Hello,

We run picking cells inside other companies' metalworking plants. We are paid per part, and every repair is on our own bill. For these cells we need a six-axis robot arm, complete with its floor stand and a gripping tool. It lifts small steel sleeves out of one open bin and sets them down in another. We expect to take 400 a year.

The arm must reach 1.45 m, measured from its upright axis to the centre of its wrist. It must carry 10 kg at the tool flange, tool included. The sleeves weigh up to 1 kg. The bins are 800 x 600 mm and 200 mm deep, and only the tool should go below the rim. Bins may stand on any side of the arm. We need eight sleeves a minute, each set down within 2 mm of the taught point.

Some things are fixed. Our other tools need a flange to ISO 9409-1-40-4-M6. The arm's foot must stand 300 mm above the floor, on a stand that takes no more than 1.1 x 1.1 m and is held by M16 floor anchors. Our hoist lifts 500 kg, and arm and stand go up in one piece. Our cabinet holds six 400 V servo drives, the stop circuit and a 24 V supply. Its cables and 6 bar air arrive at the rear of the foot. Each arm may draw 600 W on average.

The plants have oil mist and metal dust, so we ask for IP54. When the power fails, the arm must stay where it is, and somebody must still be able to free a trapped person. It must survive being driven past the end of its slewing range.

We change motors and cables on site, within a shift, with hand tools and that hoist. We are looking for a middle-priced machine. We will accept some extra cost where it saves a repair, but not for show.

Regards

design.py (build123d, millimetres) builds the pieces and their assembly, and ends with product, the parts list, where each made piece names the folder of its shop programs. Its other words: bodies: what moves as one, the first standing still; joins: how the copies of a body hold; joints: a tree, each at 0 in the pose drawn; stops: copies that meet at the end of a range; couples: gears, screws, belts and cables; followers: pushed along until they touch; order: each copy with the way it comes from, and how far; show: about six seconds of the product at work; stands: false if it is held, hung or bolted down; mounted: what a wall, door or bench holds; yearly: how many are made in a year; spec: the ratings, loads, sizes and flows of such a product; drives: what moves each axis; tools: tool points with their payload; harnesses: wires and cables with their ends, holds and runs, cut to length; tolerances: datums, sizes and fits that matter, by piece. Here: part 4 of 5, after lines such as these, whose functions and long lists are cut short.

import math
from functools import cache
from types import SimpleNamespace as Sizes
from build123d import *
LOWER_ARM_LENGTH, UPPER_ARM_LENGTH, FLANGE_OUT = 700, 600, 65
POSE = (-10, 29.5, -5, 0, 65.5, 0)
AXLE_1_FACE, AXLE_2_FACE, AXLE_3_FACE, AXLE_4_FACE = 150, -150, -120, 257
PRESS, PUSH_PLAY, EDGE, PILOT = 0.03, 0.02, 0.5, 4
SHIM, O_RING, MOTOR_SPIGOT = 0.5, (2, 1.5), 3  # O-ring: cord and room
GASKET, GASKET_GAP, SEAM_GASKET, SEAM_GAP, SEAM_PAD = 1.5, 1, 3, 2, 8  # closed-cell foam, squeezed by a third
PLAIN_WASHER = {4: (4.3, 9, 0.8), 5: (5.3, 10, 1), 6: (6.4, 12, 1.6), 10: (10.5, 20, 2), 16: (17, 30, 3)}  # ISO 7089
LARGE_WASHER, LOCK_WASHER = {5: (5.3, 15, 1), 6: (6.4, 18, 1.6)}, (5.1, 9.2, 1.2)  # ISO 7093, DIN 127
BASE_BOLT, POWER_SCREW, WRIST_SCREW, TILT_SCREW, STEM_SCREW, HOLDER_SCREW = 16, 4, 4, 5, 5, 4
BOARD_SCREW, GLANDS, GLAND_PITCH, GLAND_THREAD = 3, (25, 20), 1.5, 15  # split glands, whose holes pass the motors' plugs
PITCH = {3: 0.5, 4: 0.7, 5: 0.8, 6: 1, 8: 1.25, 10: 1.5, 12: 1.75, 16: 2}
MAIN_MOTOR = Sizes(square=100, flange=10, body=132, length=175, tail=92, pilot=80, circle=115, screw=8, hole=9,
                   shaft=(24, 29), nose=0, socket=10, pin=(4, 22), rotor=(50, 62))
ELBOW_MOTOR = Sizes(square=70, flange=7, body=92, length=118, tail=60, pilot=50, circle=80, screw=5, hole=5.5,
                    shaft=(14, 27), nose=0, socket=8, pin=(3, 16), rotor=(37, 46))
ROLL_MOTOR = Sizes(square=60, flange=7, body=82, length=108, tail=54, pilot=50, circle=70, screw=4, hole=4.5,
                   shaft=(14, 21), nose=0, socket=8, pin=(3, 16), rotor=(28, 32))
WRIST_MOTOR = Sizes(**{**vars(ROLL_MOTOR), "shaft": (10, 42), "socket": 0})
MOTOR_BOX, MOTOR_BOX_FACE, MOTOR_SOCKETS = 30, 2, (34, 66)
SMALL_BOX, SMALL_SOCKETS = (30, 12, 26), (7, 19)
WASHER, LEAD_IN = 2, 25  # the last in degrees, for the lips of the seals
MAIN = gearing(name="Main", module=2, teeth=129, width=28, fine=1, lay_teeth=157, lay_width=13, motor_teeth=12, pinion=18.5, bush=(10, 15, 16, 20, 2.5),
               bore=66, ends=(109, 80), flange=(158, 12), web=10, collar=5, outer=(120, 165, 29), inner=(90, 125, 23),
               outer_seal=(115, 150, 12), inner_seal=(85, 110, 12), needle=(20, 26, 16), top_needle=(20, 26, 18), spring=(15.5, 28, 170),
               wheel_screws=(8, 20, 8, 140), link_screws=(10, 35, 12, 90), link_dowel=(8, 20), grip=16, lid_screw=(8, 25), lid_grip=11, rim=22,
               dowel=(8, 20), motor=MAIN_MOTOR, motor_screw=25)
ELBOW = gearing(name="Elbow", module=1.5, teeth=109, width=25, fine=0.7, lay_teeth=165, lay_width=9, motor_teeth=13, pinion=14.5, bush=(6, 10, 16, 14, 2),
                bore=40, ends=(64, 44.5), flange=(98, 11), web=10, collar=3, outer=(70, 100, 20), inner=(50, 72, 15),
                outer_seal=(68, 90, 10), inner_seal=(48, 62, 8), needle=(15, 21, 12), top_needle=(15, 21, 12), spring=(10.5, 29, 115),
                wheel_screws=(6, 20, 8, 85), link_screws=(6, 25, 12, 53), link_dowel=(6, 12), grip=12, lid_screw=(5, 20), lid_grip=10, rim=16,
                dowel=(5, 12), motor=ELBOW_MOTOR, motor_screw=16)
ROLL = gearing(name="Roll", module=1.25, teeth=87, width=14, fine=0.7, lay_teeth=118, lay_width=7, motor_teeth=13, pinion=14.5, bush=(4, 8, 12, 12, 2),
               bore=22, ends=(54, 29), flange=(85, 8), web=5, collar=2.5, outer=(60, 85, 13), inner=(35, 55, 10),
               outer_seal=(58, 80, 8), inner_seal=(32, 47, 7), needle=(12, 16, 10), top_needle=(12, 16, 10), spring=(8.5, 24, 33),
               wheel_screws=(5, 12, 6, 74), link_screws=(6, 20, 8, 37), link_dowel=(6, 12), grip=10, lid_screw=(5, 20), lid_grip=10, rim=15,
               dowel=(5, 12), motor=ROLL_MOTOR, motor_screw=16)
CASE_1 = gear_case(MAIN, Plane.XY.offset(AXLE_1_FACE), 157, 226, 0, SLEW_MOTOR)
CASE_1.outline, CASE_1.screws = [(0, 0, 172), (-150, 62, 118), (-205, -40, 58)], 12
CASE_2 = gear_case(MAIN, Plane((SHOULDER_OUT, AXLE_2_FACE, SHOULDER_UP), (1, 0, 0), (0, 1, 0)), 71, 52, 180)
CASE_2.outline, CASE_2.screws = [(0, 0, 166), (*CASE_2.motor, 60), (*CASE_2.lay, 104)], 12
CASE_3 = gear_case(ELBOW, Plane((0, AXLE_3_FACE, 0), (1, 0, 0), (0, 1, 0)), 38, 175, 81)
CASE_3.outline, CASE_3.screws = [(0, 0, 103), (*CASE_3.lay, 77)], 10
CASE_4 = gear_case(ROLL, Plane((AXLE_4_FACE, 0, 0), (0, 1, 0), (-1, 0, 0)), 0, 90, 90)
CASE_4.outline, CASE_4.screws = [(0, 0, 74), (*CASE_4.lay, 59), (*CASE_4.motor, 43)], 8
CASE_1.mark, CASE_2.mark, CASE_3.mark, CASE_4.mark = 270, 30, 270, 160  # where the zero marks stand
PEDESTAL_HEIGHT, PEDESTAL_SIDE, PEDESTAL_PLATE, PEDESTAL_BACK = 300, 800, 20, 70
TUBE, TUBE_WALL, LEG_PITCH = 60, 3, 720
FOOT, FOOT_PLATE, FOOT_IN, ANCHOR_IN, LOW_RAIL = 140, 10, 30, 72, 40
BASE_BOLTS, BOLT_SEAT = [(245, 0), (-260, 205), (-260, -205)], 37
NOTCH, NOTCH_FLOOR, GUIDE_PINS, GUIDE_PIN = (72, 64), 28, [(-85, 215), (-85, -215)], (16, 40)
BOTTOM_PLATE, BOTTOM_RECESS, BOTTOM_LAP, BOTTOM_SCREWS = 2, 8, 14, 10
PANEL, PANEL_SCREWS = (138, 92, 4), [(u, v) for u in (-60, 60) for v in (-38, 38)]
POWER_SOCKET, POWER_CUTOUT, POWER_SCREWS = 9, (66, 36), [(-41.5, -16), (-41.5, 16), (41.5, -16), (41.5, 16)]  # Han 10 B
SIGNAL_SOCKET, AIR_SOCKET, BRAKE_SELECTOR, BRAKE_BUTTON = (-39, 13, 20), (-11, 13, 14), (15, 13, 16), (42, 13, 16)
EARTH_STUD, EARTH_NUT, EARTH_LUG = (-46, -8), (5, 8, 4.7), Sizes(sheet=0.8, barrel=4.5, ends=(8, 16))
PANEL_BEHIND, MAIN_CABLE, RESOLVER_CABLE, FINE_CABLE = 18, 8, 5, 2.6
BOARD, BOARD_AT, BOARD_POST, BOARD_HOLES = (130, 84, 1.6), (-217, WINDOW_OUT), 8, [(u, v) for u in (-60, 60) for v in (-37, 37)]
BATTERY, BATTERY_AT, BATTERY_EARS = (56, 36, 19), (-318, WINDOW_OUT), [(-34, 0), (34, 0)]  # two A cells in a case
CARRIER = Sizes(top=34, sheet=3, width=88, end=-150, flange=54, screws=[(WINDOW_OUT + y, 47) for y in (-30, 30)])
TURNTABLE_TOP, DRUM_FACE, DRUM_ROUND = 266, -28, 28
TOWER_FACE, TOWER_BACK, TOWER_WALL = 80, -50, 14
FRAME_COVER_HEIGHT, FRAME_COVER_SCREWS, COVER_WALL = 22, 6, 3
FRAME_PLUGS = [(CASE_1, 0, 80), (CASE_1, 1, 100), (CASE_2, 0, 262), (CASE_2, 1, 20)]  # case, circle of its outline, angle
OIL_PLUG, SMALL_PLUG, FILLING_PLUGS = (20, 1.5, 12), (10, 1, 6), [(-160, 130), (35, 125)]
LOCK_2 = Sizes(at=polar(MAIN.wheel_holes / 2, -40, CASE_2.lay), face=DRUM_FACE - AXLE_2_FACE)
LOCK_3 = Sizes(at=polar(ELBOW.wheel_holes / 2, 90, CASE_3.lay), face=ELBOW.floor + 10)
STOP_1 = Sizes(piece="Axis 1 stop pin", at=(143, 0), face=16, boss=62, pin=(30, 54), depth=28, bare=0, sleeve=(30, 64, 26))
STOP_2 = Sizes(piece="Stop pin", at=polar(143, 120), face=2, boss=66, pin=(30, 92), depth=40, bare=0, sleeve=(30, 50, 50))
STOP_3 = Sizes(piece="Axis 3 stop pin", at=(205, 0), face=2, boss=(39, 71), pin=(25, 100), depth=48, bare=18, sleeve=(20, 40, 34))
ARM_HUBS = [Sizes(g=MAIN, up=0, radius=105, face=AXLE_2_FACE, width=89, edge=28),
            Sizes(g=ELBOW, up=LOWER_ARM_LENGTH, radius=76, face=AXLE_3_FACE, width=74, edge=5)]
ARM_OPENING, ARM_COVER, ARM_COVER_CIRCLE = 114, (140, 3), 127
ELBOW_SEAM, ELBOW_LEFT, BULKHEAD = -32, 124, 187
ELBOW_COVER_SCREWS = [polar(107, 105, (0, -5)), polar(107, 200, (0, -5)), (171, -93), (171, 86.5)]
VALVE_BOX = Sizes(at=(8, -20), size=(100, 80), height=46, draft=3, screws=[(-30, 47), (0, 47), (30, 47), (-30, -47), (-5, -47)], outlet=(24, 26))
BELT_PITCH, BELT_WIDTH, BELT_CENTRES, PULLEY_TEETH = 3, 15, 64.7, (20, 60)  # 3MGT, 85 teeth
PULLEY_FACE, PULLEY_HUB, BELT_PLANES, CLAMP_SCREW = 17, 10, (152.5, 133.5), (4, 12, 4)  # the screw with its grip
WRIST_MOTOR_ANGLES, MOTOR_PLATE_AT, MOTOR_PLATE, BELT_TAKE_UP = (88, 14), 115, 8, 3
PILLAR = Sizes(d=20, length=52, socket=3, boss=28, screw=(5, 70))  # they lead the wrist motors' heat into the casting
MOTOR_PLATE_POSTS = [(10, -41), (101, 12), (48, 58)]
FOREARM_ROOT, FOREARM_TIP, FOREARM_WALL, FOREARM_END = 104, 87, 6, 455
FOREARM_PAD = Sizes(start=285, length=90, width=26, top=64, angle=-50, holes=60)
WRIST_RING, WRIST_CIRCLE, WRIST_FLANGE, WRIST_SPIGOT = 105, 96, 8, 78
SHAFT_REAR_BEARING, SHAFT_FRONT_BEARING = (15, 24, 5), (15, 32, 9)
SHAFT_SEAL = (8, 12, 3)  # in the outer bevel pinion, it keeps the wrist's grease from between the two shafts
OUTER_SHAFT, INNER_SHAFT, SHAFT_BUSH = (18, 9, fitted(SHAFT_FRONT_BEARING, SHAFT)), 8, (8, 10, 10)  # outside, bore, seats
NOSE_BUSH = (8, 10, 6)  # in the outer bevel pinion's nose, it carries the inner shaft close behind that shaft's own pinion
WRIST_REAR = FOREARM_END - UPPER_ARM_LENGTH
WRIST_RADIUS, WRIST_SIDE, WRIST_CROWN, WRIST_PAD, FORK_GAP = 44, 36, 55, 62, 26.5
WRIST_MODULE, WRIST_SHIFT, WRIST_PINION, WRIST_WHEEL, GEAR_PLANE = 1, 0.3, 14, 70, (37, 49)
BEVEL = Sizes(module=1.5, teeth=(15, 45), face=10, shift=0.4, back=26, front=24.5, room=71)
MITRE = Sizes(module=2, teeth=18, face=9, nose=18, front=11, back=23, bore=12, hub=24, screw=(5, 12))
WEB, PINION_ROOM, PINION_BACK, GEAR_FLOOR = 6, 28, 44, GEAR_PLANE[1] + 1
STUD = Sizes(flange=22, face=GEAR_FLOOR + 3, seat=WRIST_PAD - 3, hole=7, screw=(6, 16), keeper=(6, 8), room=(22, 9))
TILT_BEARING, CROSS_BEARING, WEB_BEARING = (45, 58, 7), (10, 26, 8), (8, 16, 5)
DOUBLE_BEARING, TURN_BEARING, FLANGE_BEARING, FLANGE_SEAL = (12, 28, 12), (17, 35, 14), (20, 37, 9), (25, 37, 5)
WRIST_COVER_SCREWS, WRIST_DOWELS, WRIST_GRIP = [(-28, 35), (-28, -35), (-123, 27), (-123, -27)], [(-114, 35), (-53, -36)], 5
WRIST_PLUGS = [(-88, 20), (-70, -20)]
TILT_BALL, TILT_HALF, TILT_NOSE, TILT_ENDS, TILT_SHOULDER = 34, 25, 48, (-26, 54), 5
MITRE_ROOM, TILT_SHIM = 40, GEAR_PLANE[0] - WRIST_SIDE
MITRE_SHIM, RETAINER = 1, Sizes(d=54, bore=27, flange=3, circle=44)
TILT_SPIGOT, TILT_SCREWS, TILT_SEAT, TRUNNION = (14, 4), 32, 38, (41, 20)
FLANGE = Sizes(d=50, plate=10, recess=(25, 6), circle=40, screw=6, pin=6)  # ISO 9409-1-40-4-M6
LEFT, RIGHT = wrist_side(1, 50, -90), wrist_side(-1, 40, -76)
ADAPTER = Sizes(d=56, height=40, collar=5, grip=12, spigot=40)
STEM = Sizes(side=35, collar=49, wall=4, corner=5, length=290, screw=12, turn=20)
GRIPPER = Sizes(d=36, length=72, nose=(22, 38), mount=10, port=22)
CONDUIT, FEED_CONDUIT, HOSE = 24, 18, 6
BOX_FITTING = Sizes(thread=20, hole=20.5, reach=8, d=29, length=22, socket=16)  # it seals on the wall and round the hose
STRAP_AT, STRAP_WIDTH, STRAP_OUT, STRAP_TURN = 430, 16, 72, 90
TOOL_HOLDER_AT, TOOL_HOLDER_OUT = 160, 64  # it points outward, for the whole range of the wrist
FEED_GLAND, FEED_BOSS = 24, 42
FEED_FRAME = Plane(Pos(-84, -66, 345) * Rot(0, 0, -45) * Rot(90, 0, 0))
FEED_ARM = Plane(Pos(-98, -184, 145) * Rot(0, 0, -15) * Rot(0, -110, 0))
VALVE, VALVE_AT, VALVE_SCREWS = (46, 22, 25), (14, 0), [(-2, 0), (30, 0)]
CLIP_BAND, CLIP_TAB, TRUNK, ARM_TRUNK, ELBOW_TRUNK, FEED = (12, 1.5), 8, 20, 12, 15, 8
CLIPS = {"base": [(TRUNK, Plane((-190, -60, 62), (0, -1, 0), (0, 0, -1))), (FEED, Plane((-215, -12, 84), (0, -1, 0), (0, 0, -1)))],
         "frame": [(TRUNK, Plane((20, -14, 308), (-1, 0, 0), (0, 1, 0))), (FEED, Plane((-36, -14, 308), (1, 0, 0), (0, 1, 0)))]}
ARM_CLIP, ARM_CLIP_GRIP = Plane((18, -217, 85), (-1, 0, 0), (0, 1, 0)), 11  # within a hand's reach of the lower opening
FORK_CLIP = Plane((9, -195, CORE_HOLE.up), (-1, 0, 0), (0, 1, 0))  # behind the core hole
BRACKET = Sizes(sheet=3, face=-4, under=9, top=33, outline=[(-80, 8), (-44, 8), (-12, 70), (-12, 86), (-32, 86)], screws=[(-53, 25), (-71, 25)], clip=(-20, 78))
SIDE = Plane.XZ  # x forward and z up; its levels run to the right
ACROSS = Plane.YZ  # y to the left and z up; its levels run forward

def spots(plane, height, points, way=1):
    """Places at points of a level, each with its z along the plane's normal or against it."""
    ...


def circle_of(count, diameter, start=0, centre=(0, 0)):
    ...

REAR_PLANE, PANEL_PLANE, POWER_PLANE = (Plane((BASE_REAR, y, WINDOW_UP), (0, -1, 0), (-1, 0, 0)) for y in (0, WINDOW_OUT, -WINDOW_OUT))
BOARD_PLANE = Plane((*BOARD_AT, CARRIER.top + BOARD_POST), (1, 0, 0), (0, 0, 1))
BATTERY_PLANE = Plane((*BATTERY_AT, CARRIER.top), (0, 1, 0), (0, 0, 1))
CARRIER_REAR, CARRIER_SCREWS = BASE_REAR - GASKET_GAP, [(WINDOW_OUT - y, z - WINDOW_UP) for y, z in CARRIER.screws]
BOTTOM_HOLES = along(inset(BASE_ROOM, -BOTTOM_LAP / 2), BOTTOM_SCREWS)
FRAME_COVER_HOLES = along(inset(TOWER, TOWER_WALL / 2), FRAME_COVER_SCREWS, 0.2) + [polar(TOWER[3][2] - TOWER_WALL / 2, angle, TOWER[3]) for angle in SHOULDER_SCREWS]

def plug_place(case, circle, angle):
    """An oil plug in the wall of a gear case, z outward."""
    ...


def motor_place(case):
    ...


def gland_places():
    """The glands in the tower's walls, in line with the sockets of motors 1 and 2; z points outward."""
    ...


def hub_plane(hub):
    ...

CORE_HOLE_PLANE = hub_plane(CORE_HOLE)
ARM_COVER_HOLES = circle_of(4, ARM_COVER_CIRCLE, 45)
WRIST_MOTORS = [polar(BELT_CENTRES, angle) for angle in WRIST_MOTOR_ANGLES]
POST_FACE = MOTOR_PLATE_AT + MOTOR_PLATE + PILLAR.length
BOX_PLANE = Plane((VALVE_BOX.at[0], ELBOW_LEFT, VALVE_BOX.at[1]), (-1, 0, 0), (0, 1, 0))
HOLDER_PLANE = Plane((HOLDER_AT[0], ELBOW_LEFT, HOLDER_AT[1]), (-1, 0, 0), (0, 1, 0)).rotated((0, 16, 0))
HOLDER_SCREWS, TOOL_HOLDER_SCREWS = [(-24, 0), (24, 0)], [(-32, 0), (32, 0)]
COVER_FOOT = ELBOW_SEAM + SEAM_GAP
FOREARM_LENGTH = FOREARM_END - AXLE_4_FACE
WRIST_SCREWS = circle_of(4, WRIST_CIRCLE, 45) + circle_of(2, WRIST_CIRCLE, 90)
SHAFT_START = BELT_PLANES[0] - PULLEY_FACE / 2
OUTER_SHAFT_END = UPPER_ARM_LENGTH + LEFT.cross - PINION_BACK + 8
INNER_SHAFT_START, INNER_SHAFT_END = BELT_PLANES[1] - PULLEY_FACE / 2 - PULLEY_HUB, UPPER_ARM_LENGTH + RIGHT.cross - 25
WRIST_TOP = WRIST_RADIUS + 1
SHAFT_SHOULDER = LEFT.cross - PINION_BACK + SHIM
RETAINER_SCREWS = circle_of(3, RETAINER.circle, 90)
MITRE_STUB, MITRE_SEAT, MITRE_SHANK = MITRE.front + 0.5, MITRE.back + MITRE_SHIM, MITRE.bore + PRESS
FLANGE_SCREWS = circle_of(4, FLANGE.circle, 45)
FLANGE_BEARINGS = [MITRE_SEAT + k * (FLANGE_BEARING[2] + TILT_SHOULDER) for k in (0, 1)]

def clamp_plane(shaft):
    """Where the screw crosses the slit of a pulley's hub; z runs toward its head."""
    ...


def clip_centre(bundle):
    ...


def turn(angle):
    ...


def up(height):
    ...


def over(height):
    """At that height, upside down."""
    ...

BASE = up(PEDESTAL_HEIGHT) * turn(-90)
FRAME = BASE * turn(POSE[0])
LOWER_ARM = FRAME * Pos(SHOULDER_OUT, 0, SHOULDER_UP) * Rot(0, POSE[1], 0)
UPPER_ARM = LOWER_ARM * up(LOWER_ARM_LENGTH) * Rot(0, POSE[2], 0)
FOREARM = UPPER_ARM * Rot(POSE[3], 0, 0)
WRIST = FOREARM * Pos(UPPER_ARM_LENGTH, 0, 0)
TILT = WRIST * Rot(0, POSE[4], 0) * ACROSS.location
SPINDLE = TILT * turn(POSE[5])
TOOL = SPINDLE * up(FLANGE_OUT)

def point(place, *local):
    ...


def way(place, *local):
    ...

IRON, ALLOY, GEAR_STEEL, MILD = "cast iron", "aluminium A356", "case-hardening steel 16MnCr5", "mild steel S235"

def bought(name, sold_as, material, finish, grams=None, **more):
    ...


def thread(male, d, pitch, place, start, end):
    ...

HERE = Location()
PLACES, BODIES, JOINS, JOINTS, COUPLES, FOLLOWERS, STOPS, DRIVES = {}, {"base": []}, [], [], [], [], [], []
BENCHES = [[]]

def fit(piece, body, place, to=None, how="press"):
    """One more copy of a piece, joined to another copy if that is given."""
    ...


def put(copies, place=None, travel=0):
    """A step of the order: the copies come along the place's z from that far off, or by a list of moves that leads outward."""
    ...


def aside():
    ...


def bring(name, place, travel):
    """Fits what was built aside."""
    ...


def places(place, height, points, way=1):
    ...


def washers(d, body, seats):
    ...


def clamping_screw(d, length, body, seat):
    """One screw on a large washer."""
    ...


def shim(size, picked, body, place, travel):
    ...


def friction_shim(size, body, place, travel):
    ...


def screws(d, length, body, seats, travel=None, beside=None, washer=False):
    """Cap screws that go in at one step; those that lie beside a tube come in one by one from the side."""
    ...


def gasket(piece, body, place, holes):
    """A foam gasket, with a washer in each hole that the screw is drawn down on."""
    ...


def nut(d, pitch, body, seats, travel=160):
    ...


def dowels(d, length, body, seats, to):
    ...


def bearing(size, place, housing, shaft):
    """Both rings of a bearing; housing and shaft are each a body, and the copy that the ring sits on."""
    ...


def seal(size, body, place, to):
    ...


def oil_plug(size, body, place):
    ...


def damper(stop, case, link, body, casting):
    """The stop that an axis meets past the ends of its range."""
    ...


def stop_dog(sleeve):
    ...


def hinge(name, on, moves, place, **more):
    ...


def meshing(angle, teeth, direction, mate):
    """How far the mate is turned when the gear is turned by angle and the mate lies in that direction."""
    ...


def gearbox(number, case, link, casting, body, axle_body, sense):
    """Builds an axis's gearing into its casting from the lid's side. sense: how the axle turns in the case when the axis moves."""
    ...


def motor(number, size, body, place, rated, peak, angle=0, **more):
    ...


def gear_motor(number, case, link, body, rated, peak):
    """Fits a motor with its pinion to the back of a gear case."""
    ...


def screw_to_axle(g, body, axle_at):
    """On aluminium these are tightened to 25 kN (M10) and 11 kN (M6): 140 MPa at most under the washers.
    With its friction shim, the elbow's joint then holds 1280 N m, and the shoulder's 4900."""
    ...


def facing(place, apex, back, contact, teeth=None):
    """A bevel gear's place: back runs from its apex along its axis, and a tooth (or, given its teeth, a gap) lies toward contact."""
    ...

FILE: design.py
def wrist():
    """The wrist with its two drive shafts, as it is built on the bench.
    It runs in semi-fluid grease, which its sealed bearings, two lip seals and flange sealant under covers and retainer keep in."""
    line = FOREARM * ACROSS.location
    housing = put(fit("Wrist housing", "forearm", WRIST))
    outer, inner = fit("Outer drive shaft", "outer shaft", line * up(SHAFT_START)), fit("Inner drive shaft", "inner shaft", line * up(INNER_SHAFT_START))
    bevel = "case-hardened and lapped straight bevel {}, module {}, {} teeth, bore ground to grade H5"  # the shop has no bevel gear generator: bought in pairs
    bush = bought("Shaft bush", "wrapped plain bush 8 x 10 x 10, PTFE-lined", "phosphor bronze", "bronze")
    # Of the two shims, the one before the bearing sets the outer pinion's mesh, and the one behind it fills what is left under the retainer.
    pair = f"in a pair that is {2 * SHIM:g} thick, for the mesh of the outer bevel pinion"
    shim(SHAFT_FRONT_BEARING[1], pair, "forearm", line * over(UPPER_ARM_LENGTH + SHAFT_SHOULDER), 30)
    aside()
    put(outer)
    put(fit(bush, "outer shaft", line * up(SHAFT_START + EDGE), outer), line, -20)
    put(fit(bush, "outer shaft", line * over(OUTER_SHAFT_END - EDGE), outer), line, 20)
    put(bearing(SHAFT_FRONT_BEARING, line * over(UPPER_ARM_LENGTH + LEFT.cross - PINION_BACK), ("forearm", housing), ("outer shaft", outer)), line, 30)
    pinions = [fit(bought(f"{name} bevel pinion", bevel.format("pinion", BEVEL.module, BEVEL.teeth[0]) + f", for a shaft of {hole:.0f}", GEAR_STEEL, "steel"), f"{name.lower()} shaft",
                   facing(WRIST, (side.cross, 0, 0), (-1, 0, 0), (0, side.way, 0)), shaft)
               for name, side, shaft, hole in (("Outer", LEFT, outer, OUTER_SHAFT[2]), ("Inner", RIGHT, inner, INNER_SHAFT))]
    aside()
    put(pinions[0])
    put(seal(SHAFT_SEAL, "outer shaft", line * up(OUTER_SHAFT_END + EDGE), pinions[0]), line, -20)
    nose_bush = bought("Nose bush", "wrapped plain bush {} x {} x {}, PTFE-lined".format(*NOSE_BUSH), "phosphor bronze", "bronze")
    put(fit(nose_bush, "outer shaft", line * over(UPPER_ARM_LENGTH + LEFT.cross - BEVEL.front - EDGE), pinions[0]), line, 20)
    bring("outer pinion with its seal", line, 20)
    aside()
    put(inner)
    put(pinions[1], line, 20)
    washer = bought("Pinion washer", f"ground bronze thrust washer 8 x 13 x {WASHER}, picked for the mesh of the inner bevel pinion", "phosphor bronze", "bronze")
    put(fit(washer, "inner shaft", line * up(UPPER_ARM_LENGTH + LEFT.cross - BEVEL.front + 0.05)), line, -400)
    bring("inner shaft with its pinion", line, 400)
    bring("drive shafts", line, -70)
    rear = WRIST * ACROSS.location * up(WRIST_REAR - PILOT)
    mesh = "for the mesh of the bevel gears"
    shim(SHAFT_FRONT_BEARING[1], pair, "forearm", line * over(UPPER_ARM_LENGTH + LEFT.cross - PINION_BACK - SHAFT_FRONT_BEARING[2]), 360)
    put(fit("Bearing retainer", "forearm", rear), line, -360)
    screws(WRIST_SCREW, 12, "forearm", places(rear, -RETAINER.flange, RETAINER_SCREWS, -1))

    aside()
    body, flange = put(fit("Tilt body", "tilt body", TILT)), fit("Tool flange", "flange", SPINDLE)
    put(bearing(FLANGE_BEARING, TILT * up(FLANGE_BEARINGS[0]), ("tilt body", body), ("flange", flange)), TILT, -70)
    spacer = bought("Flange spacer", f"ground spacer ring 20 x 25 x {TILT_SHOULDER}, picked 0.01 under the bore's shoulder for preload", "steel", "steel")
    put(fit(spacer, "flange", TILT * over(FLANGE_BEARINGS[1])), TILT, 30)
    put(bearing(FLANGE_BEARING, TILT * up(FLANGE_BEARINGS[1]), ("tilt body", body), ("flange", flange)), TILT, 30)
    put(seal(FLANGE_SEAL, "tilt body", TILT * over(TILT_ENDS[1] - 1), body), TILT, 20)
    aside()
    put(flange)
    dowels(FLANGE.pin, 12, "flange", places(TOOL, -6, circle_of(1, FLANGE.circle, 90)), flange)
    bring("flange with its pin", TILT, 60)
    shim(FLANGE_SEAL[0], mesh, "flange", TILT * up(MITRE.back), -60)
    mitre = bought("Mitre gear", bevel.format("mitre gear", MITRE.module, MITRE.teeth), GEAR_STEEL, "steel")
    driven = put(fit(mitre, "flange", facing(TILT, (0, 0, 0), (0, 0, 1), (-1, 0, 0)), flange), TILT, -60)
    clamping_screw(*MITRE.screw, "flange", TILT * over(MITRE.front))
    put(fit(bought("Sealing cap", f"rubber-covered end cap {MITRE_ROOM} x 5", "rubber NBR", "black rubber"), "tilt body", TILT * up(TILT_ENDS[0]), body), TILT, -20)
    bring("tilt body", line, 100)

    # The right side comes first: while the trunnion is pressed in, an anvil backs the tilt body through the empty left bore.
    for number, side, pinion, shaft_body in ((6, RIGHT, pinions[1], "inner shaft"), (5, LEFT, pinions[0], "outer shaft")):
        half, axis = WRIST * side.plane.location, f"axis {number}"
        cross_body, idler_body, cross_at, idler_at = f"{axis} cross shaft", f"{axis} idler", half * Pos(side.cross, 0), half * Pos(*side.idler)
        angle = POSE[4] * side.way
        idler_angle = meshing(angle, WRIST_WHEEL, side.to_idler, side.teeth)
        cover = fit("Left wrist cover" if side is LEFT else "Right wrist cover", "forearm", half)
        cross = fit("Cross shaft", cross_body, cross_at * turn(meshing(idler_angle, side.teeth, side.to_cross, WRIST_PINION)))
        aside()
        put(cross)
        crown = put(fit(bought("Bevel wheel", bevel.format("wheel", BEVEL.module, BEVEL.teeth[1]), GEAR_STEEL, "steel"), cross_body,
                        facing(cross_at, (0, 0, 0), (0, 0, 1), (-1, 0, 0), BEVEL.teeth[1]), cross), half, -40)
        put(bearing(WEB_BEARING, cross_at * over(WEB), ("forearm", housing), (cross_body, cross)), half, -20)  # as far as leaves 0.05 of end play
        bring(f"{axis} bevel wheel", half, 50)
        if side is LEFT:
            wheel = fit("Tilt wheel", "tilt body", half * turn(angle))
            put(bearing(TILT_BEARING, half * over(WRIST_SIDE), ("forearm", housing), ("tilt body", wheel)), half, 20)
            friction_shim(TILT_BEARING[0] - 1, "tilt body", half * turn(angle) * up(TILT_HALF), 30)  # the wheel holds 200 N m on it, with 8 kN a screw
            shim(TILT_BEARING[0] + 4, "by the measured stack, for a light preload of both tilt bearings", "tilt body", half * up(WRIST_SIDE), 30)
            put(wheel, half, 30)
            screws(TILT_SCREW, 20, "tilt body", places(half * turn(angle), TILT_SEAT, circle_of(4, TILT_SCREWS, 45)))
        else:
            trunnion, wheel = fit("Trunnion", "tilt body", half, body), fit("Turn wheel", "turn wheel", half * turn(angle))
            put(bearing(TILT_BEARING, half * over(WRIST_SIDE), ("forearm", housing), ("tilt body", trunnion)), half, 20)
            aside()
            put(trunnion)
            put(bearing(TURN_BEARING, half * up(MITRE_SEAT), ("tilt body", trunnion), ("turn wheel", wheel)), half, -20)
            put(wheel, half, 40)
            shim(TURN_BEARING[0] + 4, mesh, "turn wheel", half * up(MITRE.back), -20)
            driver = put(fit(mitre, "turn wheel", facing(TILT, (0, 0, 0), (-1, 0, 0), (0, 0, 1), MITRE.teeth), wheel), half, -20)
            clamping_screw(*MITRE.screw, "turn wheel", half * over(MITRE.front))
            bring("trunnion", half, 40)
            hinge("turn wheel", "tilt body", "turn wheel", half * up(MITRE_SEAT + TURN_BEARING[2] / 2))
            COUPLES.append({"follows": "turn wheel", "drive": axis, "ratio": -1, "between": [driver, driven]})
        dowels(4, 10, "forearm", places(half, WRIST_SIDE - 6, WRIST_DOWELS), housing)
        shim(CROSS_BEARING[0] + 2, mesh, cross_body, cross_at * up(GEAR_FLOOR - SHIM), 30)  # on the shaft, where it is changed without pulling a bearing
        aside()
        put(cover)
        put(bearing(CROSS_BEARING, cross_at * up(GEAR_FLOOR), ("forearm", cover), (cross_body, cross)), half, -30)
        friction_shim(STUD.flange, "forearm", idler_at * up(STUD.face), -30)
        aside()
        pin, idler = fit("Idler pin", "forearm", idler_at), put(fit(f"Axis {number} idler", idler_body, idler_at * turn(idler_angle)))
        put(bearing(DOUBLE_BEARING, idler_at * up(GEAR_PLANE[0]), (idler_body, idler), ("forearm", pin)), half, -20)
        put(pin, half, 20)
        clamping_screw(*STUD.keeper, "forearm", idler_at * over(GEAR_PLANE[0]))
        bring(f"{axis} idler on its pin", half, -30)
        clamping_screw(*STUD.screw, "forearm", idler_at * up(STUD.seat))  # tightened to 13 kN, on sealant, once the cover is on and the play is set
        bring(f"{axis} cover", half, 30)
        screws(WRIST_SCREW, 12, "forearm", places(half, WRIST_SIDE + WRIST_GRIP, WRIST_COVER_SCREWS))
        hinge(idler_body, "forearm", idler_body, idler_at * up(GEAR_PLANE[0]))
        hinge(cross_body, "forearm", cross_body, cross_at * up(BEVEL.back))
        hinge(shaft_body, "forearm", shaft_body, line * up(FOREARM_END))
        COUPLES.extend([
            {"follows": idler_body, "drive": axis if side is LEFT else "turn wheel", "ratio": -WRIST_WHEEL / side.teeth, "between": [idler, wheel]},
            {"follows": cross_body, "drive": idler_body, "ratio": -side.teeth / WRIST_PINION, "between": [cross, idler]},
            {"follows": shaft_body, "drive": cross_body, "ratio": BEVEL.teeth[1] / BEVEL.teeth[0], "between": [pinion, crown]}])
    for place in places(WRIST, WRIST_TOP - 1, WRIST_PLUGS):
        oil_plug(SMALL_PLUG, "forearm", place)


def pulley(piece, teeth, shaft, on, body, place, line, travel):
    """A pulley that is pushed on its shaft and clamped by the screw across its hub."""
    (d, length, grip), across = CLAMP_SCREW, clamp_plane(shaft).location
    bought(piece, f"timing pulley 3MGT with clamping hub, {teeth} teeth, {BELT_WIDTH} mm belt, bore {shaft:.0f}", "steel", "steel",
           threads=[thread(False, d, PITCH[d], across, -0.5, grip - length - 1)])
    name = put(fit(piece, body, place, on, "clamp"), line, travel)
    screws(d, length, body, [place * across * up(grip)])
    return name


def wrist_drives():
    """Pulleys, belts, motor plate and motors of axes 5 and 6."""
    line = UPPER_ARM * ACROSS.location
    belt = bought("Timing belt", f"timing belt 3MGT, {BELT_WIDTH} wide, endless, 255 long, 85 teeth", "rubber", "black rubber", 11, flexible=True)
    large, belts = [], []
    for name, shaft, plane, angle, flip in zip(("Outer", "Inner"), (OUTER_SHAFT[2], INNER_SHAFT), BELT_PLANES, WRIST_MOTOR_ANGLES, (up, over)):
        large.append(pulley(f"{name} shaft pulley", PULLEY_TEETH[1], shaft, f"{name} drive shaft-1", f"{name.lower()} shaft",
                            line * flip(plane) * turn(90 * (name == "Outer")), line, MOTOR_PLATE_AT - PULLEY_FACE - plane))
        if name == "Outer":
            washer = bought("Shaft washer", f"bronze thrust washer 8 x 13 x {WASHER}", "phosphor bronze", "bronze")
            put(fit(washer, "inner shaft", line * over(SHAFT_START - 0.05)), line, -60)
        belts.append(put(fit(belt, "upper arm", line * up(plane) * turn(angle)), line, -60))
    put([fit("Pillar", "upper arm", seat) for seat in places(line, POST_FACE, MOTOR_PLATE_POSTS, -1)], line, -20)
    put(fit("Motor plate", "upper arm", line * up(MOTOR_PLATE_AT)), line, -30)
    screws(*PILLAR.screw, "upper arm", places(line, MOTOR_PLATE_AT, MOTOR_PLATE_POSTS, -1), 260)
    # Each motor goes in alone, takes its belt, and is drawn outward in its slots before its screws are tightened.
    for k, (at, flip, torques) in enumerate(zip(WRIST_MOTORS, (up, over), ((22, 45), (10, 22)))):
        place, name = UPPER_ARM * wrist_motor_place(k), f"motor {5 + k}"
        aside()
        # Motor 6 turns with axis 4 as well as with axis 5
        housing, rotor = put(motor(5 + k, "Wrist", "upper arm", place, *torques, **{"with": f"axis {4 + k}"}))
        small = pulley("Motor pulley", PULLEY_TEETH[0], WRIST_MOTOR.shaft[0], rotor, name, line * Pos(*at) * flip(BELT_PLANES[k]) * over(0), line, 40)
        bring(f"{name} with pulley", line, -50 if k else [(0, 0, -5), (0, 11, 0), (0, 0, -45), (0, 60, 0)])
        for u, v in circle_of(4, WRIST_MOTOR.circle, 45):
            seats = places(line * Pos(*at), MOTOR_PLATE_AT - WRIST_MOTOR.flange, [(u, v)], -1)
            screws(WRIST_MOTOR.screw, 16, "upper arm", seats, [(0, 0, 20), (0, -v, 0), (140, 0, 0)], washer=True)
        COUPLES.append({"follows": name, "drive": ("outer shaft", "inner shaft")[k], "between": [small, large[k]], "belt": belts[k]})


def wrist_motor_place(k):
    """Motor 5 has its sockets to the left, motor 6 on top."""
    return ACROSS.location * Pos(*WRIST_MOTORS[k]) * over(MOTOR_PLATE_AT) * turn((-90, 180)[k])


def standoff_threads(d, length):
    return [thread(True, d, PITCH[d], HERE, 0, -d - 3), thread(False, d, PITCH[d], HERE, length, length - 2 * d)]


def clip(bundle, body, seat, travel):
    """Fits a clip, and gives the hold that it is for its harness."""
    name = put(fit(bought(f"Clip {bundle}", f"cable clamp for {bundle} mm, rubber-lined steel band, M5", "steel", "zinc steel"), body, seat), seat, travel)
    return {"by": name, "at": point(seat, *clip_centre(bundle)), "along": way(seat, 0, 1, 0), "after": name}


def pedestal():
    top = put(fit("Pedestal top", "base", BASE))
    sides = [BASE * Pos(-PEDESTAL_BACK, 0, -PEDESTAL_HEIGHT) * turn(90 * k) for k in range(4)]
    corner = Pos(-LEG_PITCH / 2, -LEG_PITCH / 2)
    legs = put([fit("Pedestal leg", "base", side * corner * up(FOOT_PLATE), top, "weld") for side in sides], BASE, -50)  # MIG fillet welds
    for height in (PEDESTAL_HEIGHT - PEDESTAL_PLATE - TUBE / 2, LOW_RAIL):
        rails = [fit("Pedestal rail", "base", side * corner * Pos(TUBE / 2, 0, height) * Rot(0, 90, 0), leg, "weld") for side, leg in zip(sides, legs)]
        JOINS.extend([rail, leg, "weld"] for rail, leg in zip(rails, legs[1:] + legs[:1]))
        JOINS.extend([rail, top, "weld"] for rail in rails if height > LOW_RAIL)
        put(rails[::2], BASE, -PEDESTAL_HEIGHT)
        put(rails[1::2], BASE, -PEDESTAL_HEIGHT)
    put([fit("Pedestal foot", "base", side * corner, leg, "weld") for side, leg in zip(sides, legs)], BASE, -50)


# The gearbox unit of axes 1 and 2, and the base under it
put(fit("Frame", "frame", FRAME))
AXLE_1 = gearbox(1, CASE_1, FRAME, "Frame-1", "frame", "base", -1)
AXLE_2 = gearbox(2, CASE_2, FRAME, "Frame-1", "frame", "lower arm", 1)
for plug in FRAME_PLUGS:
    oil_plug(OIL_PLUG, "frame", FRAME * plug_place(*plug))
for seat in places(FRAME, TURNTABLE_TOP, FILLING_PLUGS) + places(FRAME * CASE_2.plane.location, LOCK_2.face, [LOCK_2.at]):
    oil_plug(SMALL_PLUG, "frame", seat)
SLEW_DAMPER = damper(STOP_1, CASE_1, FRAME, "frame", "Axis 1 lid-1")
damper(STOP_2, CASE_2, FRAME, "frame", "Axis 2 lid-1")
aside()
put(fit("Base", "base", BASE))
stop_dog(SLEW_DAMPER)
put(fit("Cable bush", "base", AXLE_1 * over(-PILOT - MAIN.grip), "Base-1"), AXLE_1, 40)
bring("base with stop dog", BASE, -60)
screw_to_axle(MAIN, "base", AXLE_1)

# The lower arm
aside()
put(fit("Lower arm", "lower arm", LOWER_ARM))
put(fit("Cable bush", "lower arm", AXLE_2 * over(-PILOT - MAIN.grip), "Lower arm-1"), AXLE_2, 40)
bring("lower arm with its bush", AXLE_2, -80)
screw_to_axle(MAIN, "lower arm", AXLE_2)

# The upper arm with its wrist
aside()
put(fit("Upper arm housing", "upper arm", UPPER_ARM))
AXLE_3 = gearbox(3, CASE_3, UPPER_ARM, "Upper arm housing-1", "upper arm", "lower arm", -1)
AXLE_4 = gearbox(4, CASE_4, UPPER_ARM, "Upper arm housing-1", "upper arm", "forearm", -1)
damper(STOP_3, CASE_3, UPPER_ARM, "upper arm", "Upper arm housing-1")
for seat in places(UPPER_ARM * CASE_3.plane.location, LOCK_3.face, [LOCK_3.at]):
    oil_plug(SMALL_PLUG, "upper arm", seat)
put(fit("Cable liner", "lower arm", AXLE_3, "Elbow axle-1"), AXLE_3, 150)
FOREARM_TUBE = FOREARM * ACROSS.location * up(AXLE_4_FACE)
put(fit("Forearm tube", "forearm", FOREARM_TUBE * turn(FOREARM_PAD.angle)), AXLE_4, -30)
screw_to_axle(ROLL, "forearm", AXLE_4)
aside()
wrist()
bring("wrist", AXLE_4, -350)
screws(WRIST_SCREW, 16, "forearm", places(FOREARM_TUBE, FOREARM_LENGTH - WRIST_FLANGE, WRIST_SCREWS, -1), beside=FOREARM_TUBE)
wrist_drives()
gear_motor(4, CASE_4, UPPER_ARM, "upper arm", 36, 90)
gear_motor(3, CASE_3, UPPER_ARM, "upper arm", 200, 480)
put(fit("Cable bracket", "upper arm", UPPER_ARM), AXLE_3, 150)
screws(5, 12, "upper arm", places(UPPER_ARM * SIDE.location, -BRACKET.face - BRACKET.sheet, BRACKET.screws, -1), 150)
bring("upper arm", AXLE_3, 80)
screw_to_axle(ELBOW, "lower arm", AXLE_3)

# The electrics
gear_motor(1, CASE_1, FRAME, "frame", 520, 1100)
gear_motor(2, CASE_2, FRAME, "frame", 520, 1100)
bought("Conduit gland", f"conduit fitting M{FEED_GLAND}x1.5", "PA6", "black plastic", threads=[thread(True, FEED_GLAND, GLAND_PITCH, HERE, 0, -GLAND_THREAD)])
for body, seat in (("frame", FRAME * FEED_FRAME.location), ("lower arm", LOWER_ARM * FEED_ARM.location)):
    put(fit("Conduit gland", body, seat), seat, 27)
BOARD_PLACE, BATTERY_PLACE = BASE * BOARD_PLANE.location, BASE * BATTERY_PLANE.location
PANEL_PLACE, POWER_PANEL = (BASE * plane.location * up(GASKET_GAP) for plane in (PANEL_PLANE, POWER_PLANE))
for plane in (PANEL_PLANE, POWER_PLANE):
    gasket("Connector gasket", "base", BASE * plane.location, PANEL_SCREWS)
aside()
put(fit("Power plate", "base", POWER_PANEL))
POWER_PLACE = POWER_PANEL * Pos(POWER_SOCKET, 0, PANEL[2])
put(fit(bought("Motor power socket", "heavy-duty bulkhead socket, size 10 B, 42 contacts and earth, 10 A 400 V", "aluminium", "grey paint", 190), "base", POWER_PLACE), POWER_PANEL, 40)
screws(POWER_SCREW, 10, "base", places(POWER_PLACE, 5, POWER_SCREWS), 40)
screws(5, 20, "base", places(POWER_PANEL, PANEL[2], [EARTH_STUD]))
nut(5, PITCH[5], "base", places(POWER_PANEL, 0, [EARTH_STUD], -1))
LUG_PLACE = POWER_PANEL * Pos(*EARTH_STUD) * over(-EARTH_NUT[2])
put(fit(bought("Earth lug", "ring terminal M5 for 2.5 mm2, DIN 46234", "copper", "nickel"), "base", LUG_PLACE), LUG_PLACE, 30)
LUG_SEAT = LUG_PLACE * up(EARTH_LUG.sheet)
put(washers(5, "base", [LUG_SEAT]), LUG_SEAT, 30)
put(fit(bought("Lock washer", "spring lock washer M5, DIN 127 B", "spring steel", "zinc steel"), "base", LUG_SEAT * up(PLAIN_WASHER[5][2])), LUG_SEAT, 30)
nut(5, PITCH[5], "base", [LUG_SEAT * up(PLAIN_WASHER[5][2] + LOCK_WASHER[2])], 30)
bring("power plate", POWER_PANEL, 60)
screws(5, 12, "base", places(POWER_PANEL, PANEL[2], PANEL_SCREWS))
aside()
put(fit("Connector plate", "base", PANEL_PLACE))
for piece, sold_as, finish, (u, v, d) in (("Signal socket", "round panel socket M23, 17 contacts", "nickel", SIGNAL_SOCKET),
                                          ("Air inlet", "bulkhead push-in fitting for 6 mm hose", "nickel", AIR_SOCKET),
                                          ("Brake selector", "sealed rotary switch 16 mm, 1 pole, off and 6 ways, 24 V 0.5 A", "black plastic", BRAKE_SELECTOR),
                                          ("Brake release button", "sealed push button 16 mm, sunk in a guard ring, 24 V 5 A", "black plastic", BRAKE_BUTTON)):
    seat = PANEL_PLACE * Pos(u, v)
    put(fit(bought(piece, sold_as, "brass C360", finish, threads=[thread(True, d, 1, HERE, 0, -PANEL_BEHIND)]), "base", seat * up(PANEL[2])), seat, 30)
    nut(d, 1, "base", [seat * over(0)])
aside()
put(fit("Board carrier", "base", BASE))
bought("Board post", f"hexagon standoff M3 x {BOARD_POST}, male-female", "brass C360", "nickel", threads=standoff_threads(BOARD_SCREW, BOARD_POST))
put([fit("Board post", "base", seat) for seat in places(BOARD_PLACE, -BOARD_POST, BOARD_HOLES)], BASE, 20)
put(fit("Measurement board", "base", BOARD_PLACE), BASE, 30)
screws(BOARD_SCREW, 6, "base", places(BOARD_PLACE, BOARD[2], BOARD_HOLES), 30)
put(fit(bought("Battery", "lithium battery pack 3.6 V, 7.2 Ah, fused, with lead", "ABS", "#2a5caa plastic", 60), "base", BATTERY_PLACE), BASE, 30)
screws(BOARD_SCREW, 6, "base", places(BATTERY_PLACE, 2, BATTERY_EARS), 30)
bring("board carrier", PANEL_PLACE, -40)
screws(4, 12, "base", places(PANEL_PLACE, PANEL[2], CARRIER_SCREWS), 40)
nut(4, PITCH[4], "base", places(PANEL_PLACE, -CARRIER.sheet, CARRIER_SCREWS, -1), [(0, 0, 20), (0, -70, 0)])
bring("connector plate", PANEL_PLACE, 240)
screws(5, 12, "base", places(PANEL_PLACE, PANEL[2], PANEL_SCREWS))

# With the harnesses laid, clips and glands are closed round the cables
GRIPS = {}
for link, body, travel in ((BASE, "base", 90), (FRAME, "frame", 120)):
    for bundle, plane in CLIPS[body]:
        GRIPS[body, bundle] = clip(bundle, body, link * plane.location, travel)
        screws(5, 12, body, [link * plane.location * up(2 * CLIP_BAND[1])], 120)
for bundle, plane, travel in ((ARM_TRUNK, ARM_CLIP, [(0, 0, 8), (0, -ARM_CLIP.origin.Z, 0), (0, 0, -90)]), (ELBOW_TRUNK, FORK_CLIP, 90)):
    seat = LOWER_ARM * plane.location
    GRIPS["lower arm", bundle] = clip(bundle, "lower arm", seat, travel)
    screws(5, 20, "lower arm", [seat * over(-ARM_CLIP_GRIP)])
    nut(5, PITCH[5], "lower arm", [seat * up(2 * CLIP_BAND[1])], travel)
for k, (seat, d, (cable, depth)) in enumerate(zip(gland_places(), 2 * GLANDS, 2 * [(MAIN_CABLE, 10), (RESOLVER_CABLE, 14)])):
    piece = bought(f"Cable gland {cable}", f"split cable gland M{d}x1.5 for {cable} mm", "PA6", "light grey plastic", threads=[thread(True, d, GLAND_PITCH, HERE, 0, -GLAND_THREAD)])
    gland = put(fit(piece, "frame", FRAME * seat), FRAME * seat, [(0, 0, GLAND_THREAD + 3), (120, 0, 0)])
    GRIPS["gland", k + 1] = {"by": gland, "at": point(FRAME * seat, 0, 0, -depth), "along": way(FRAME * seat), "after": gland}
ELBOW_CLIP_PLACE = UPPER_ARM * Pos(*BRACKET.clip) * over(BRACKET.under)
GRIPS["upper arm", ELBOW_TRUNK] = clip(ELBOW_TRUNK, "upper arm", ELBOW_CLIP_PLACE, [(0, -60, 0)])
screws(5, 12, "upper arm", [ELBOW_CLIP_PLACE * over(-BRACKET.sheet)], 100)
nut(5, PITCH[5], "upper arm", [ELBOW_CLIP_PLACE * up(2 * CLIP_BAND[1])], [(0, 0, 8), (0, -60, 0)])

# The covers
put(fit("Frame gasket", "frame", FRAME * SIDE.location * up(-TOWER_FACE - GASKET)), AXLE_2, 40)
put(washers(5, "frame", places(FRAME * SIDE.location, -TOWER_FACE, FRAME_COVER_HOLES, -1)), AXLE_2, 40)
put(fit("Frame cover", "frame", FRAME * Pos(0, TOWER_FACE + GASKET_GAP, 0)), AXLE_2, 40)
screws(5, 12, "frame", places(FRAME * SIDE.location, -TOWER_FACE - GASKET_GAP - COVER_WALL, FRAME_COVER_HOLES, -1))
for hub in ARM_HUBS:
    seat = LOWER_ARM * hub_plane(hub).location * over(-hub.width)
    gasket("Lower arm gasket", "lower arm", seat, ARM_COVER_HOLES)
    put(fit("Lower arm cover", "lower arm", seat * up(GASKET_GAP)), seat, 30)
    screws(5, 12, "lower arm", places(seat, GASKET_GAP + ARM_COVER[1], ARM_COVER_HOLES))
put(fit(bought("Hole plug", "ribbed elastomer hole plug 50", "TPE", "#ece7dc plastic"), "lower arm", LOWER_ARM * CORE_HOLE_PLANE.location, "Lower arm-1"), AXLE_2, 20)
BOX_PLACE, HOLDER_PLACE = UPPER_ARM * BOX_PLANE.location * up(GASKET_GAP), UPPER_ARM * HOLDER_PLANE.location
put(fit("Elbow gasket", "upper arm", UPPER_ARM * SIDE.location * up(-ELBOW_SEAM - SEAM_GASKET)), BOX_PLACE, 170)

put(fit(bought("Sealing strip", "self-adhesive EPDM foam strip 5 x 3", "foam", "light grey foam"), "upper arm", UPPER_ARM, "Upper arm housing-1", "glue"), BOX_PLACE, 170)
aside()
put(fit("Elbow cover", "upper arm", UPPER_ARM))
gasket("Valve box gasket", "upper arm", BOX_PLACE * up(-GASKET_GAP), VALVE_BOX.screws)
aside()
put(fit("Valve box", "upper arm", BOX_PLACE))
OUTLET_WALL = VALVE_BOX.size[1] / 2 - VALVE_BOX.outlet[1] * math.tan(math.radians(VALVE_BOX.draft))
OUTLET_PLACE = BOX_PLACE * Pos(VALVE_BOX.outlet[0], -OUTLET_WALL, VALVE_BOX.outlet[1]) * Rot(90 - VALVE_BOX.draft, 0, 0)
bought("Box fitting", f"conduit fitting M{BOX_FITTING.thread}x1.5, IP66, with face seal and sealing insert for {HOSE} mm", "PA6", "black plastic",
       threads=[thread(True, BOX_FITTING.thread, GLAND_PITCH, HERE, 0, -BOX_FITTING.reach)])
put(fit("Box fitting", "upper arm", OUTLET_PLACE), OUTLET_PLACE, 30)
bought("Fitting nut", f"thin lock nut M{BOX_FITTING.thread}x1.5", "brass C360", "nickel", threads=[thread(False, BOX_FITTING.thread, GLAND_PITCH, HERE, 0, 3)])
put(fit("Fitting nut", "upper arm", OUTLET_PLACE * over(-COVER_WALL)), OUTLET_PLACE, [(0, 0, -12), (0, -60, 0)])
bought("Solenoid valve", "3/2 solenoid valve 24 V 1 W, 8 bar, with 6 mm push-in ports", "aluminium", "grey plastic", 60,
       threads=[thread(False, 3, PITCH[3], Pos(*p), VALVE_BOX.height - 3, VALVE_BOX.height - 10) for p in VALVE_SCREWS])
put(fit("Solenoid valve", "upper arm", BOX_PLACE), BOX_PLACE, -60)
screws(3, 8, "upper arm", places(BOX_PLACE, VALVE_BOX.height, VALVE_SCREWS))
bring("valve box", BOX_PLACE, 30)
put(fit(bought("Conduit holder", f"conduit holder for {CONDUIT} mm corrugated conduit", "PA6", "black plastic"), "upper arm", HOLDER_PLACE), BOX_PLACE, 30)
for place, lip, holes in ((BOX_PLACE * up(-GASKET_GAP), GASKET_GAP + COVER_WALL, VALVE_BOX.screws), (HOLDER_PLACE, 5, HOLDER_SCREWS)):
    screws(4, 12, "upper arm", places(place, lip, holes), 60)
    nut(4, PITCH[4], "upper arm", places(place, -COVER_WALL, holes, -1))
bring("elbow cover", BOX_PLACE, 170)
screws(4, 12, "upper arm", [UPPER_ARM * seat for seat in spots(SIDE, -COVER_FOOT - COVER_WALL, ELBOW_COVER_SCREWS, -1)], 170)
put(fit("Bottom plate", "base", BASE * up(BOTTOM_RECESS - BOTTOM_PLATE)), BASE, -30)  # on a bead of flange sealant, as the stand is open below it
screws(5, 12, "base", places(BASE, BOTTOM_RECESS - BOTTOM_PLATE, BOTTOM_HOLES, -1))

# The pedestal
aside()
pedestal()
dowels(*GUIDE_PIN, "base", places(BASE, -PEDESTAL_PLATE + 2, GUIDE_PINS), "Pedestal top-1")
bring("pedestal", BASE, -60)
screws(BASE_BOLT, 60, "base", places(BASE, BOLT_SEAT, BASE_BOLTS[1:]), 150, washer=True)
screws(BASE_BOLT, 60, "base", places(BASE, BOLT_SEAT, BASE_BOLTS[:1]), beside=BASE, washer=True)

# The tool
STEM_AT = TOOL * turn(STEM.turn) * up(ADAPTER.height)
GRIPPER_AT = STEM_AT * up(STEM.length + GRIPPER.mount)
put(fit("Tool adapter", "flange", TOOL), TOOL, 30)
screws(6, 20, "flange", places(TOOL, ADAPTER.grip, FLANGE_SCREWS))
put(fit("Stem collar", "flange", STEM_AT * up(-ADAPTER.collar)), TOOL, 50)
put(fit("Tool stem", "flange", STEM_AT), TOOL, 40)
put(fit("Gripper mount", "flange", STEM_AT * up(STEM.length)), TOOL, 40)
for side in (90, -90):
    screws(STEM_SCREW, 12, "flange", [STEM_AT * up(z) * Rot(0, side, 0) * up(STEM.side / 2) for z in (STEM.screw, STEM.length - STEM.screw)])
put(fit(bought("Magnet gripper", "pneumatically switched permanent magnet gripper, 118 N, spring return", "aluminium", "#4a4c50 anodised aluminium", 280,
               threads=[thread(True, 8, PITCH[8], HERE, 0, -11)]), "flange", GRIPPER_AT), TOOL, 30)
TOOL_HOLDER_PLACE = STEM_AT * Plane.ZX.location * Pos(TOOL_HOLDER_AT - ADAPTER.height, 0, STEM.side / 2)
put(fit(bought("Tool holder", f"conduit end holder for {CONDUIT} mm corrugated conduit", "PA6", "black plastic"), "flange", TOOL_HOLDER_PLACE), TOOL_HOLDER_PLACE, 30)
screws(HOLDER_SCREW, 10, "flange", places(TOOL_HOLDER_PLACE, 5, TOOL_HOLDER_SCREWS), 80)
STRAP_PLACE = FOREARM_TUBE * turn(STRAP_TURN)
put(fit(bought("Strap holder", f"saddle holder for {CONDUIT} mm corrugated conduit", "PA6", "black plastic"), "forearm", STRAP_PLACE), STRAP_PLACE * ACROSS.location, 30)
bought("Strap", f"hook-and-loop tension strap, {STRAP_WIDTH} wide", "fabric", "black fabric")
BENCHES[-1].append({"put": [fit("Strap", "forearm", STRAP_PLACE, "Forearm tube-1", "tie")], "in_place": "tied"})
JOINS.append(["Strap-1", "Strap holder-1", "tie"])

# The drives, the contactors and the stop circuit are in the cabinet: a stop takes the power off the motors and closes the brakes.
# Rails, and what hangs on them:
#   U, V, W of motors 1 to 6: a drive each, 400 V; 5 A for motors 1 and 2, 2.5 A for 3, 1 A for 4 to 6; power socket, motor cables and wires
#   BRAKE1 to BRAKE6: the cabinet's brake relays, 24 V, 0.6 A at most; two leads to each motor
#   RELEASE1 to RELEASE6: the guarded button switches 24 V, 20 mA, to the one brake relay that the selector beside it picks; signal socket
#   PE: earth stud, motor frames and the screens of the motor cables; the resolver cables' screens end on the board's GND
#   +24V_IN: the cabinet's logic supply, 0.3 A, fused on the measurement board; signal socket, link cable with RS-485
#   EXC of resolvers 1 to 6: three bridge amplifiers on the measurement board, 2.8 V rms, two rotors each; SIN, COS: its difference amplifiers
#   PTC1 to PTC6: the motors' thermistors, read by the board; resolver cables. VBAT: 3.6 V, keeps the turn counts
#   VALVE: a cabinet output, 24 V, 42 mA; signal socket, valve wires. Air: 6 bar, inlet, valve, gripper
RESOLVER_PLUGS = {"J2": (1, 2), "J3": (3, 4), "J6": (5, 6)}
MOTOR_AMPS = (5, 5, 2.5, 1, 1, 1)


def resolver_nets(axis):
    """Four twisted pairs and the screen."""
    return *(f"{pair}_{pole}" for pair in (f"EXC{(axis + 1) // 2}", f"SIN{axis}", f"COS{axis}") for pole in "AB"), f"PTC{axis}", "GND", "GND"


def end(on, by, place, at, out, row, **more):
    return {"on": on, "by": by, "at": point(place, *at), "out": way(place, *out), "row": way(place, *row), **more}


def hold(place, at, heading, **how):
    return {**how, "at": point(place, *at), "along": way(place, *heading)}


def via(place, *points):
    return [point(place, *p) for p in points]


def motor_ends():
    """The power socket and the resolver socket of each motor."""
    ends = {}
    for axis, copy, case in ((1, "Slew motor-1", CASE_1), (2, "Main motor-1", CASE_2)):
        for name, plug, height in zip(("motor", "resolver"), ("M17 7", "M12 12"), MOTOR_SOCKETS):
            ends[f"{name} {axis}"] = end(copy, plug, FRAME * motor_place(case), (MOTOR_BOX_FACE, (MAIN_MOTOR.square + MOTOR_BOX) / 2, height), X, Z)
    for axis, copy, m, place, side in ((3, "Elbow motor-1", ELBOW_MOTOR, motor_place(CASE_3), True), (4, "Roll motor-1", ROLL_MOTOR, motor_place(CASE_4), True),
                                       (5, "Wrist motor-1", WRIST_MOTOR, wrist_motor_place(0), False), (6, "Wrist motor-2", WRIST_MOTOR, wrist_motor_place(1), False)):
        for name, plug, at in zip(("motor", "resolver"), ("Micro-Fit 2x3", "DF11 2x5"), SMALL_SOCKETS):
            middle = (m.square + SMALL_BOX[1]) / 2
            mouth = ((-SMALL_BOX[0] / 2, middle, m.body - at), (-1, 0, 0), Z) if side else ((at - SMALL_BOX[2] / 2, middle, m.body), Z, X)
            ends[f"{name} {axis}"] = end(copy, plug, UPPER_ARM * place, *mouth, keyed="marker sleeves and lengths")
    return ends


def motor_leads(axis):
    """Net, pin of the power socket, pin of the motor, colour and current."""
    power = zip((f"U{axis}", f"V{axis}", f"W{axis}", "PE", f"BRAKE{axis}", "BRAKE_0V"), ("brown", "black", "grey", "green-yellow", "red", "blue"), 3 * [MOTOR_AMPS[axis - 1]] + [0, 0.6, 0.6])
    return [[net, str(6 * axis - 5 + k), str(k + 1), colour, amps] for k, (net, colour, amps) in enumerate(power)]


def axis_cables(axis):
    """Axes 1 and 2 have a motor cable and a resolver cable. Through the elbow, each resolver has two fine cables; the screen of one is the thermistor's return."""
    plug, first = next((name, 9 * axes.index(axis)) for name, axes in RESOLVER_PLUGS.items() if axis in axes)
    signals = zip(resolver_nets(axis), ("white", "brown", "green", "yellow", "grey", "pink", "blue", "red" if axis < 3 else "screen", "screen"))
    cores, ends = [[net, str(first + k + 1), str(k + 1), colour, 0.03] for k, (net, colour) in enumerate(signals)], {"from": plug, "to": f"resolver {axis}"}
    if axis > 2:
        return [{"kind": f"{len(pins) - 1}x0.08 screened robot cable, PTFE, twisted", "d": FINE_CABLE, **ends, "cores": [cores[pin - 1] for pin in pins]}
                for pins in ((1, 2, 7, 8), (3, 4, 5, 6, 9))]
    return [{"kind": "6x0.75 screened robot cable 600 V", "d": MAIN_CABLE, "from": "power", "to": f"motor {axis}",
             "cores": motor_leads(axis) + [["PE", str(36 + axis), "shell", "screen", 0]]},
            {"kind": "8x0.08 screened robot cable, twisted pairs", "d": RESOLVER_CABLE, **ends, "cores": cores}]


X, Y, Z, IN = (1, 0, 0), (0, 1, 0), (0, 0, 1), (0, 0, -1)
BEHIND = PANEL[2] - PANEL_BEHIND

# What ends on the connector plate or on the board has the slack to be drawn out by 230.
ARM_HARNESS = {
    "name": "Arm", "after": "@connector plate",
    "ends": {"power": end("Power plate-1", "heavy-duty 43", POWER_PLACE, (0, 0, -PANEL_BEHIND), IN, X, drawn="Motor power socket-1", amps=10),
             "earth": end("Nut M5-1", "ring M5", LUG_PLACE, (0, -EARTH_LUG.ends[1], EARTH_LUG.barrel / 2), (0, -1, 0), Z, drawn="Earth lug-1"),
             **{plug: {"board": "Measurement board-1", "ref": plug, "keyed": "marker sleeves and lengths"} for plug in RESOLVER_PLUGS}, **motor_ends(),
             "inlet": end("Air inlet-1", "fitting", PANEL_PLACE, (*AIR_SOCKET[:2], BEHIND), IN, X),
             "socket": end("Signal socket-1", "solder", PANEL_PLACE * Pos(*SIGNAL_SOCKET[:2]), (0, 5, BEHIND), IN, X, pitch=3),
             "port": end("Solenoid valve-1", "fitting", BOX_PLACE, (7, 0, VALVE_BOX.height - 3 - VALVE[2]), IN, X),
             "coil": end("Solenoid valve-1", "JST XH 2", BOX_PLACE, (-4, 0, VALVE_BOX.height - 3 - VALVE[2]), IN, Y)},
    "holds": {"base": GRIPS["base", TRUNK], "frame": GRIPS["frame", TRUNK], "arm": GRIPS["lower arm", ARM_TRUNK], "elbow": GRIPS["upper arm", ELBOW_TRUNK],
              **{f"gland {k}": GRIPS["gland", k] for k in (1, 2, 3, 4)}, "feed": GRIPS["base", FEED], "tower": GRIPS["frame", FEED],
              "frame gland": hold(FRAME * FEED_FRAME.location, (0, 0, 3), Z, by="Conduit gland-1"),
              "arm gland": hold(LOWER_ARM * FEED_ARM.location, (0, 0, 3), Z, by="Conduit gland-2"),
              "fork": GRIPS["lower arm", ELBOW_TRUNK]},
    "runs": [{"via": ["power", 185, *via(BASE, (-275, -110, 54)), "base"], "cover": "ties"},
             ["power", 130, *via(BASE, (-320, -55, 75), (-350, -26, 82)), "earth"],
             ["J2", 380, *via(BASE, (-195, 75, 96), (-240, 45, 94), (-300, 10, 80), (-285, -55, 55)), "base"],
             {"via": ["J3", 400, *via(BASE, (-215, 70, 96), (-245, 35, 85), (-315, 5, 65), (-295, -60, 45)), "base"], "cover": "braid"},
             {"via": ["J6", 420, *via(BASE, (-240, 70, 96), (-245, 25, 75), (-320, 0, 45), (-305, -60, 35)), "base"], "cover": "braid"},
             # The loop lies round axis 1, and winds up and unwinds with it.
             {"via": ["base", 830, *via(BASE, (-90, -105, 40), (10, -135, 34), (105, -70, 34), (112, 25, 36), (50, 62, 48), (8, 25, 90), (0, 0, 170)), "frame"], "cover": "braid"},
             ["frame", 152, *via(FRAME, (-25, 42, 348), (-70, 60, 344)), "gland 1", 42.4, "motor 1"],
             ["frame", 158, *via(FRAME, (-25, 35, 368)), "gland 2", 58.4, "resolver 1"],
             ["frame", 117, "gland 3", 113, "motor 2"],
             ["frame", 128, *via(FRAME, (15, 30, 348), (50, 46, 351)), "gland 4", 130, "resolver 2"],
             {"via": ["frame", 590, *via(FRAME, (10, 10, 395), (80, 55, 468), (140, 35, 486), (150, -30, 486), (150, -140, 486)), "arm", 282, "fork"], "cover": "braid"},
             # The valve's hose and wires come by the outer conduit, and join the trunk in the lower arm.
             ["inlet", 420, *via(BASE, (-315, 50, 90), (-325, -30, 92), (-300, -110, 92), (-255, -80, 88), (-250, -30, 80)), "feed"],
             {"via": ["socket", 440, *via(BASE, (-328, 60, 98), (-335, -30, 98), (-310, -125, 98), (-250, -100, 96), (-245, -30, 84)), "feed"], "cover": "twisted"},
             {"via": ["feed", 640, *via(BASE, (-140, -15, 75), (-100, 70, 70), (-35, 105, 70), (-12, 45, 85), (-18, 0, 130)), "tower", 110, "frame gland"], "cover": "braid"},
             {"via": ["frame gland", 880, *via(FRAME, (-150, -120, 345), (-265, -115, 365), (-320, -92, 464), (-235, -90, 572), (-84, -95, 656), (49, -145, 672)), "arm gland"],
              "cover": "conduit 14"},
             {"via": ["arm gland", 275, *via(LOWER_ARM, (-35, -185, 190)), "fork"], "cover": "braid"},
             # One loose, greased bundle hangs free through the upper half of the lower arm and the elbow, and is clamped with axis 3 in the middle of its range.
             {"via": ["fork", 582, *via(LOWER_ARM, (10, -170, 480), (0, -168, 640), (0, -125, 700), (0, -10, 700)), "elbow"], "cover": "braid"},
             *({"via": ["elbow", length, *via(UPPER_ARM, *points), f"motor {axis}"], "cover": "twisted"} for axis, length, points in (
                 (3, 130, [(-25, 104, -3), (-40, 82, -18)]), (4, 270, [(-5, 102, 18), (-8, 70, 32), (10, 25, 26), (80, 22, 10)]),
                 (5, 170, [(-8, 104, 25), (-10, 65, 55)]), (6, 130, [(-4, 104, 25), (0, 75, 54)]))),
             ["elbow", 150, *via(UPPER_ARM, (-28, 108, -3), (-52, 85, -8), (-40, 65, -22)), "resolver 3"],
             ["elbow", 300, *via(UPPER_ARM, (-10, 108, 22), (-14, 70, 40), (10, 20, 26), (90, 18, 12)), "resolver 4"],
             ["elbow", 190, *via(UPPER_ARM, (-14, 108, 28), (-18, 65, 62)), "resolver 5"],
             ["elbow", 150, *via(UPPER_ARM, (-10, 108, 25), (-8, 72, 52)), "resolver 6"],
             ["elbow", 70, "port"],
             {"via": ["elbow", 120, *via(UPPER_ARM, (15, 105, 10)), "coil"], "cover": "twisted"}],
    # Motors 3 to 6 have fine-stranded single wires, which bear the elbow's twist; they lie in the earthed castings, and the signals beside them are screened.
    "wires": [["PE", "power.PE", "earth.1", "2.5 mm2 green-yellow"],
              *([net, f"power.{pin}", f"motor {axis}.{to}", f"0.34 mm2 {colour} PTFE flex 600 V", amps] for axis in range(3, 7) for net, pin, to, colour, amps in motor_leads(axis)),
              ["VALVE", "socket.5", "coil.1", "AWG24 brown PTFE flex 600 V", 0.05], ["VALVE_0V", "socket.6", "coil.2", "AWG24 blue PTFE flex 600 V", 0.05]],
    "cables": [*(cable for axis in range(1, 7) for cable in axis_cables(axis)), {"kind": "blue PU hose 6x4", "d": HOSE, "from": "inlet", "to": "port"}],
}
LINK_HARNESS = {
    "name": "Link", "after": "@connector plate",
    "ends": {"socket": end("Signal socket-1", "solder", PANEL_PLACE * Pos(*SIGNAL_SOCKET[:2]), (0, -5, BEHIND), IN, X, pitch=3), "J1": {"board": "Measurement board-1", "ref": "J1"}},
    "runs": [["socket", 135, *via(BASE, (-295, 73, 90)), "J1"]],
    "cables": [{"kind": "4x0.25 screened cable, twisted pairs", "d": RESOLVER_CABLE, "from": "socket", "to": "J1",
                "cores": [["+24V_IN", "1", "1", "brown", 0.3], ["GND", "2", "2", "white", 0.3], ["RS_A", "3", "3", "green", 0.03], ["RS_B", "4", "4", "yellow", 0.03]]}],
}
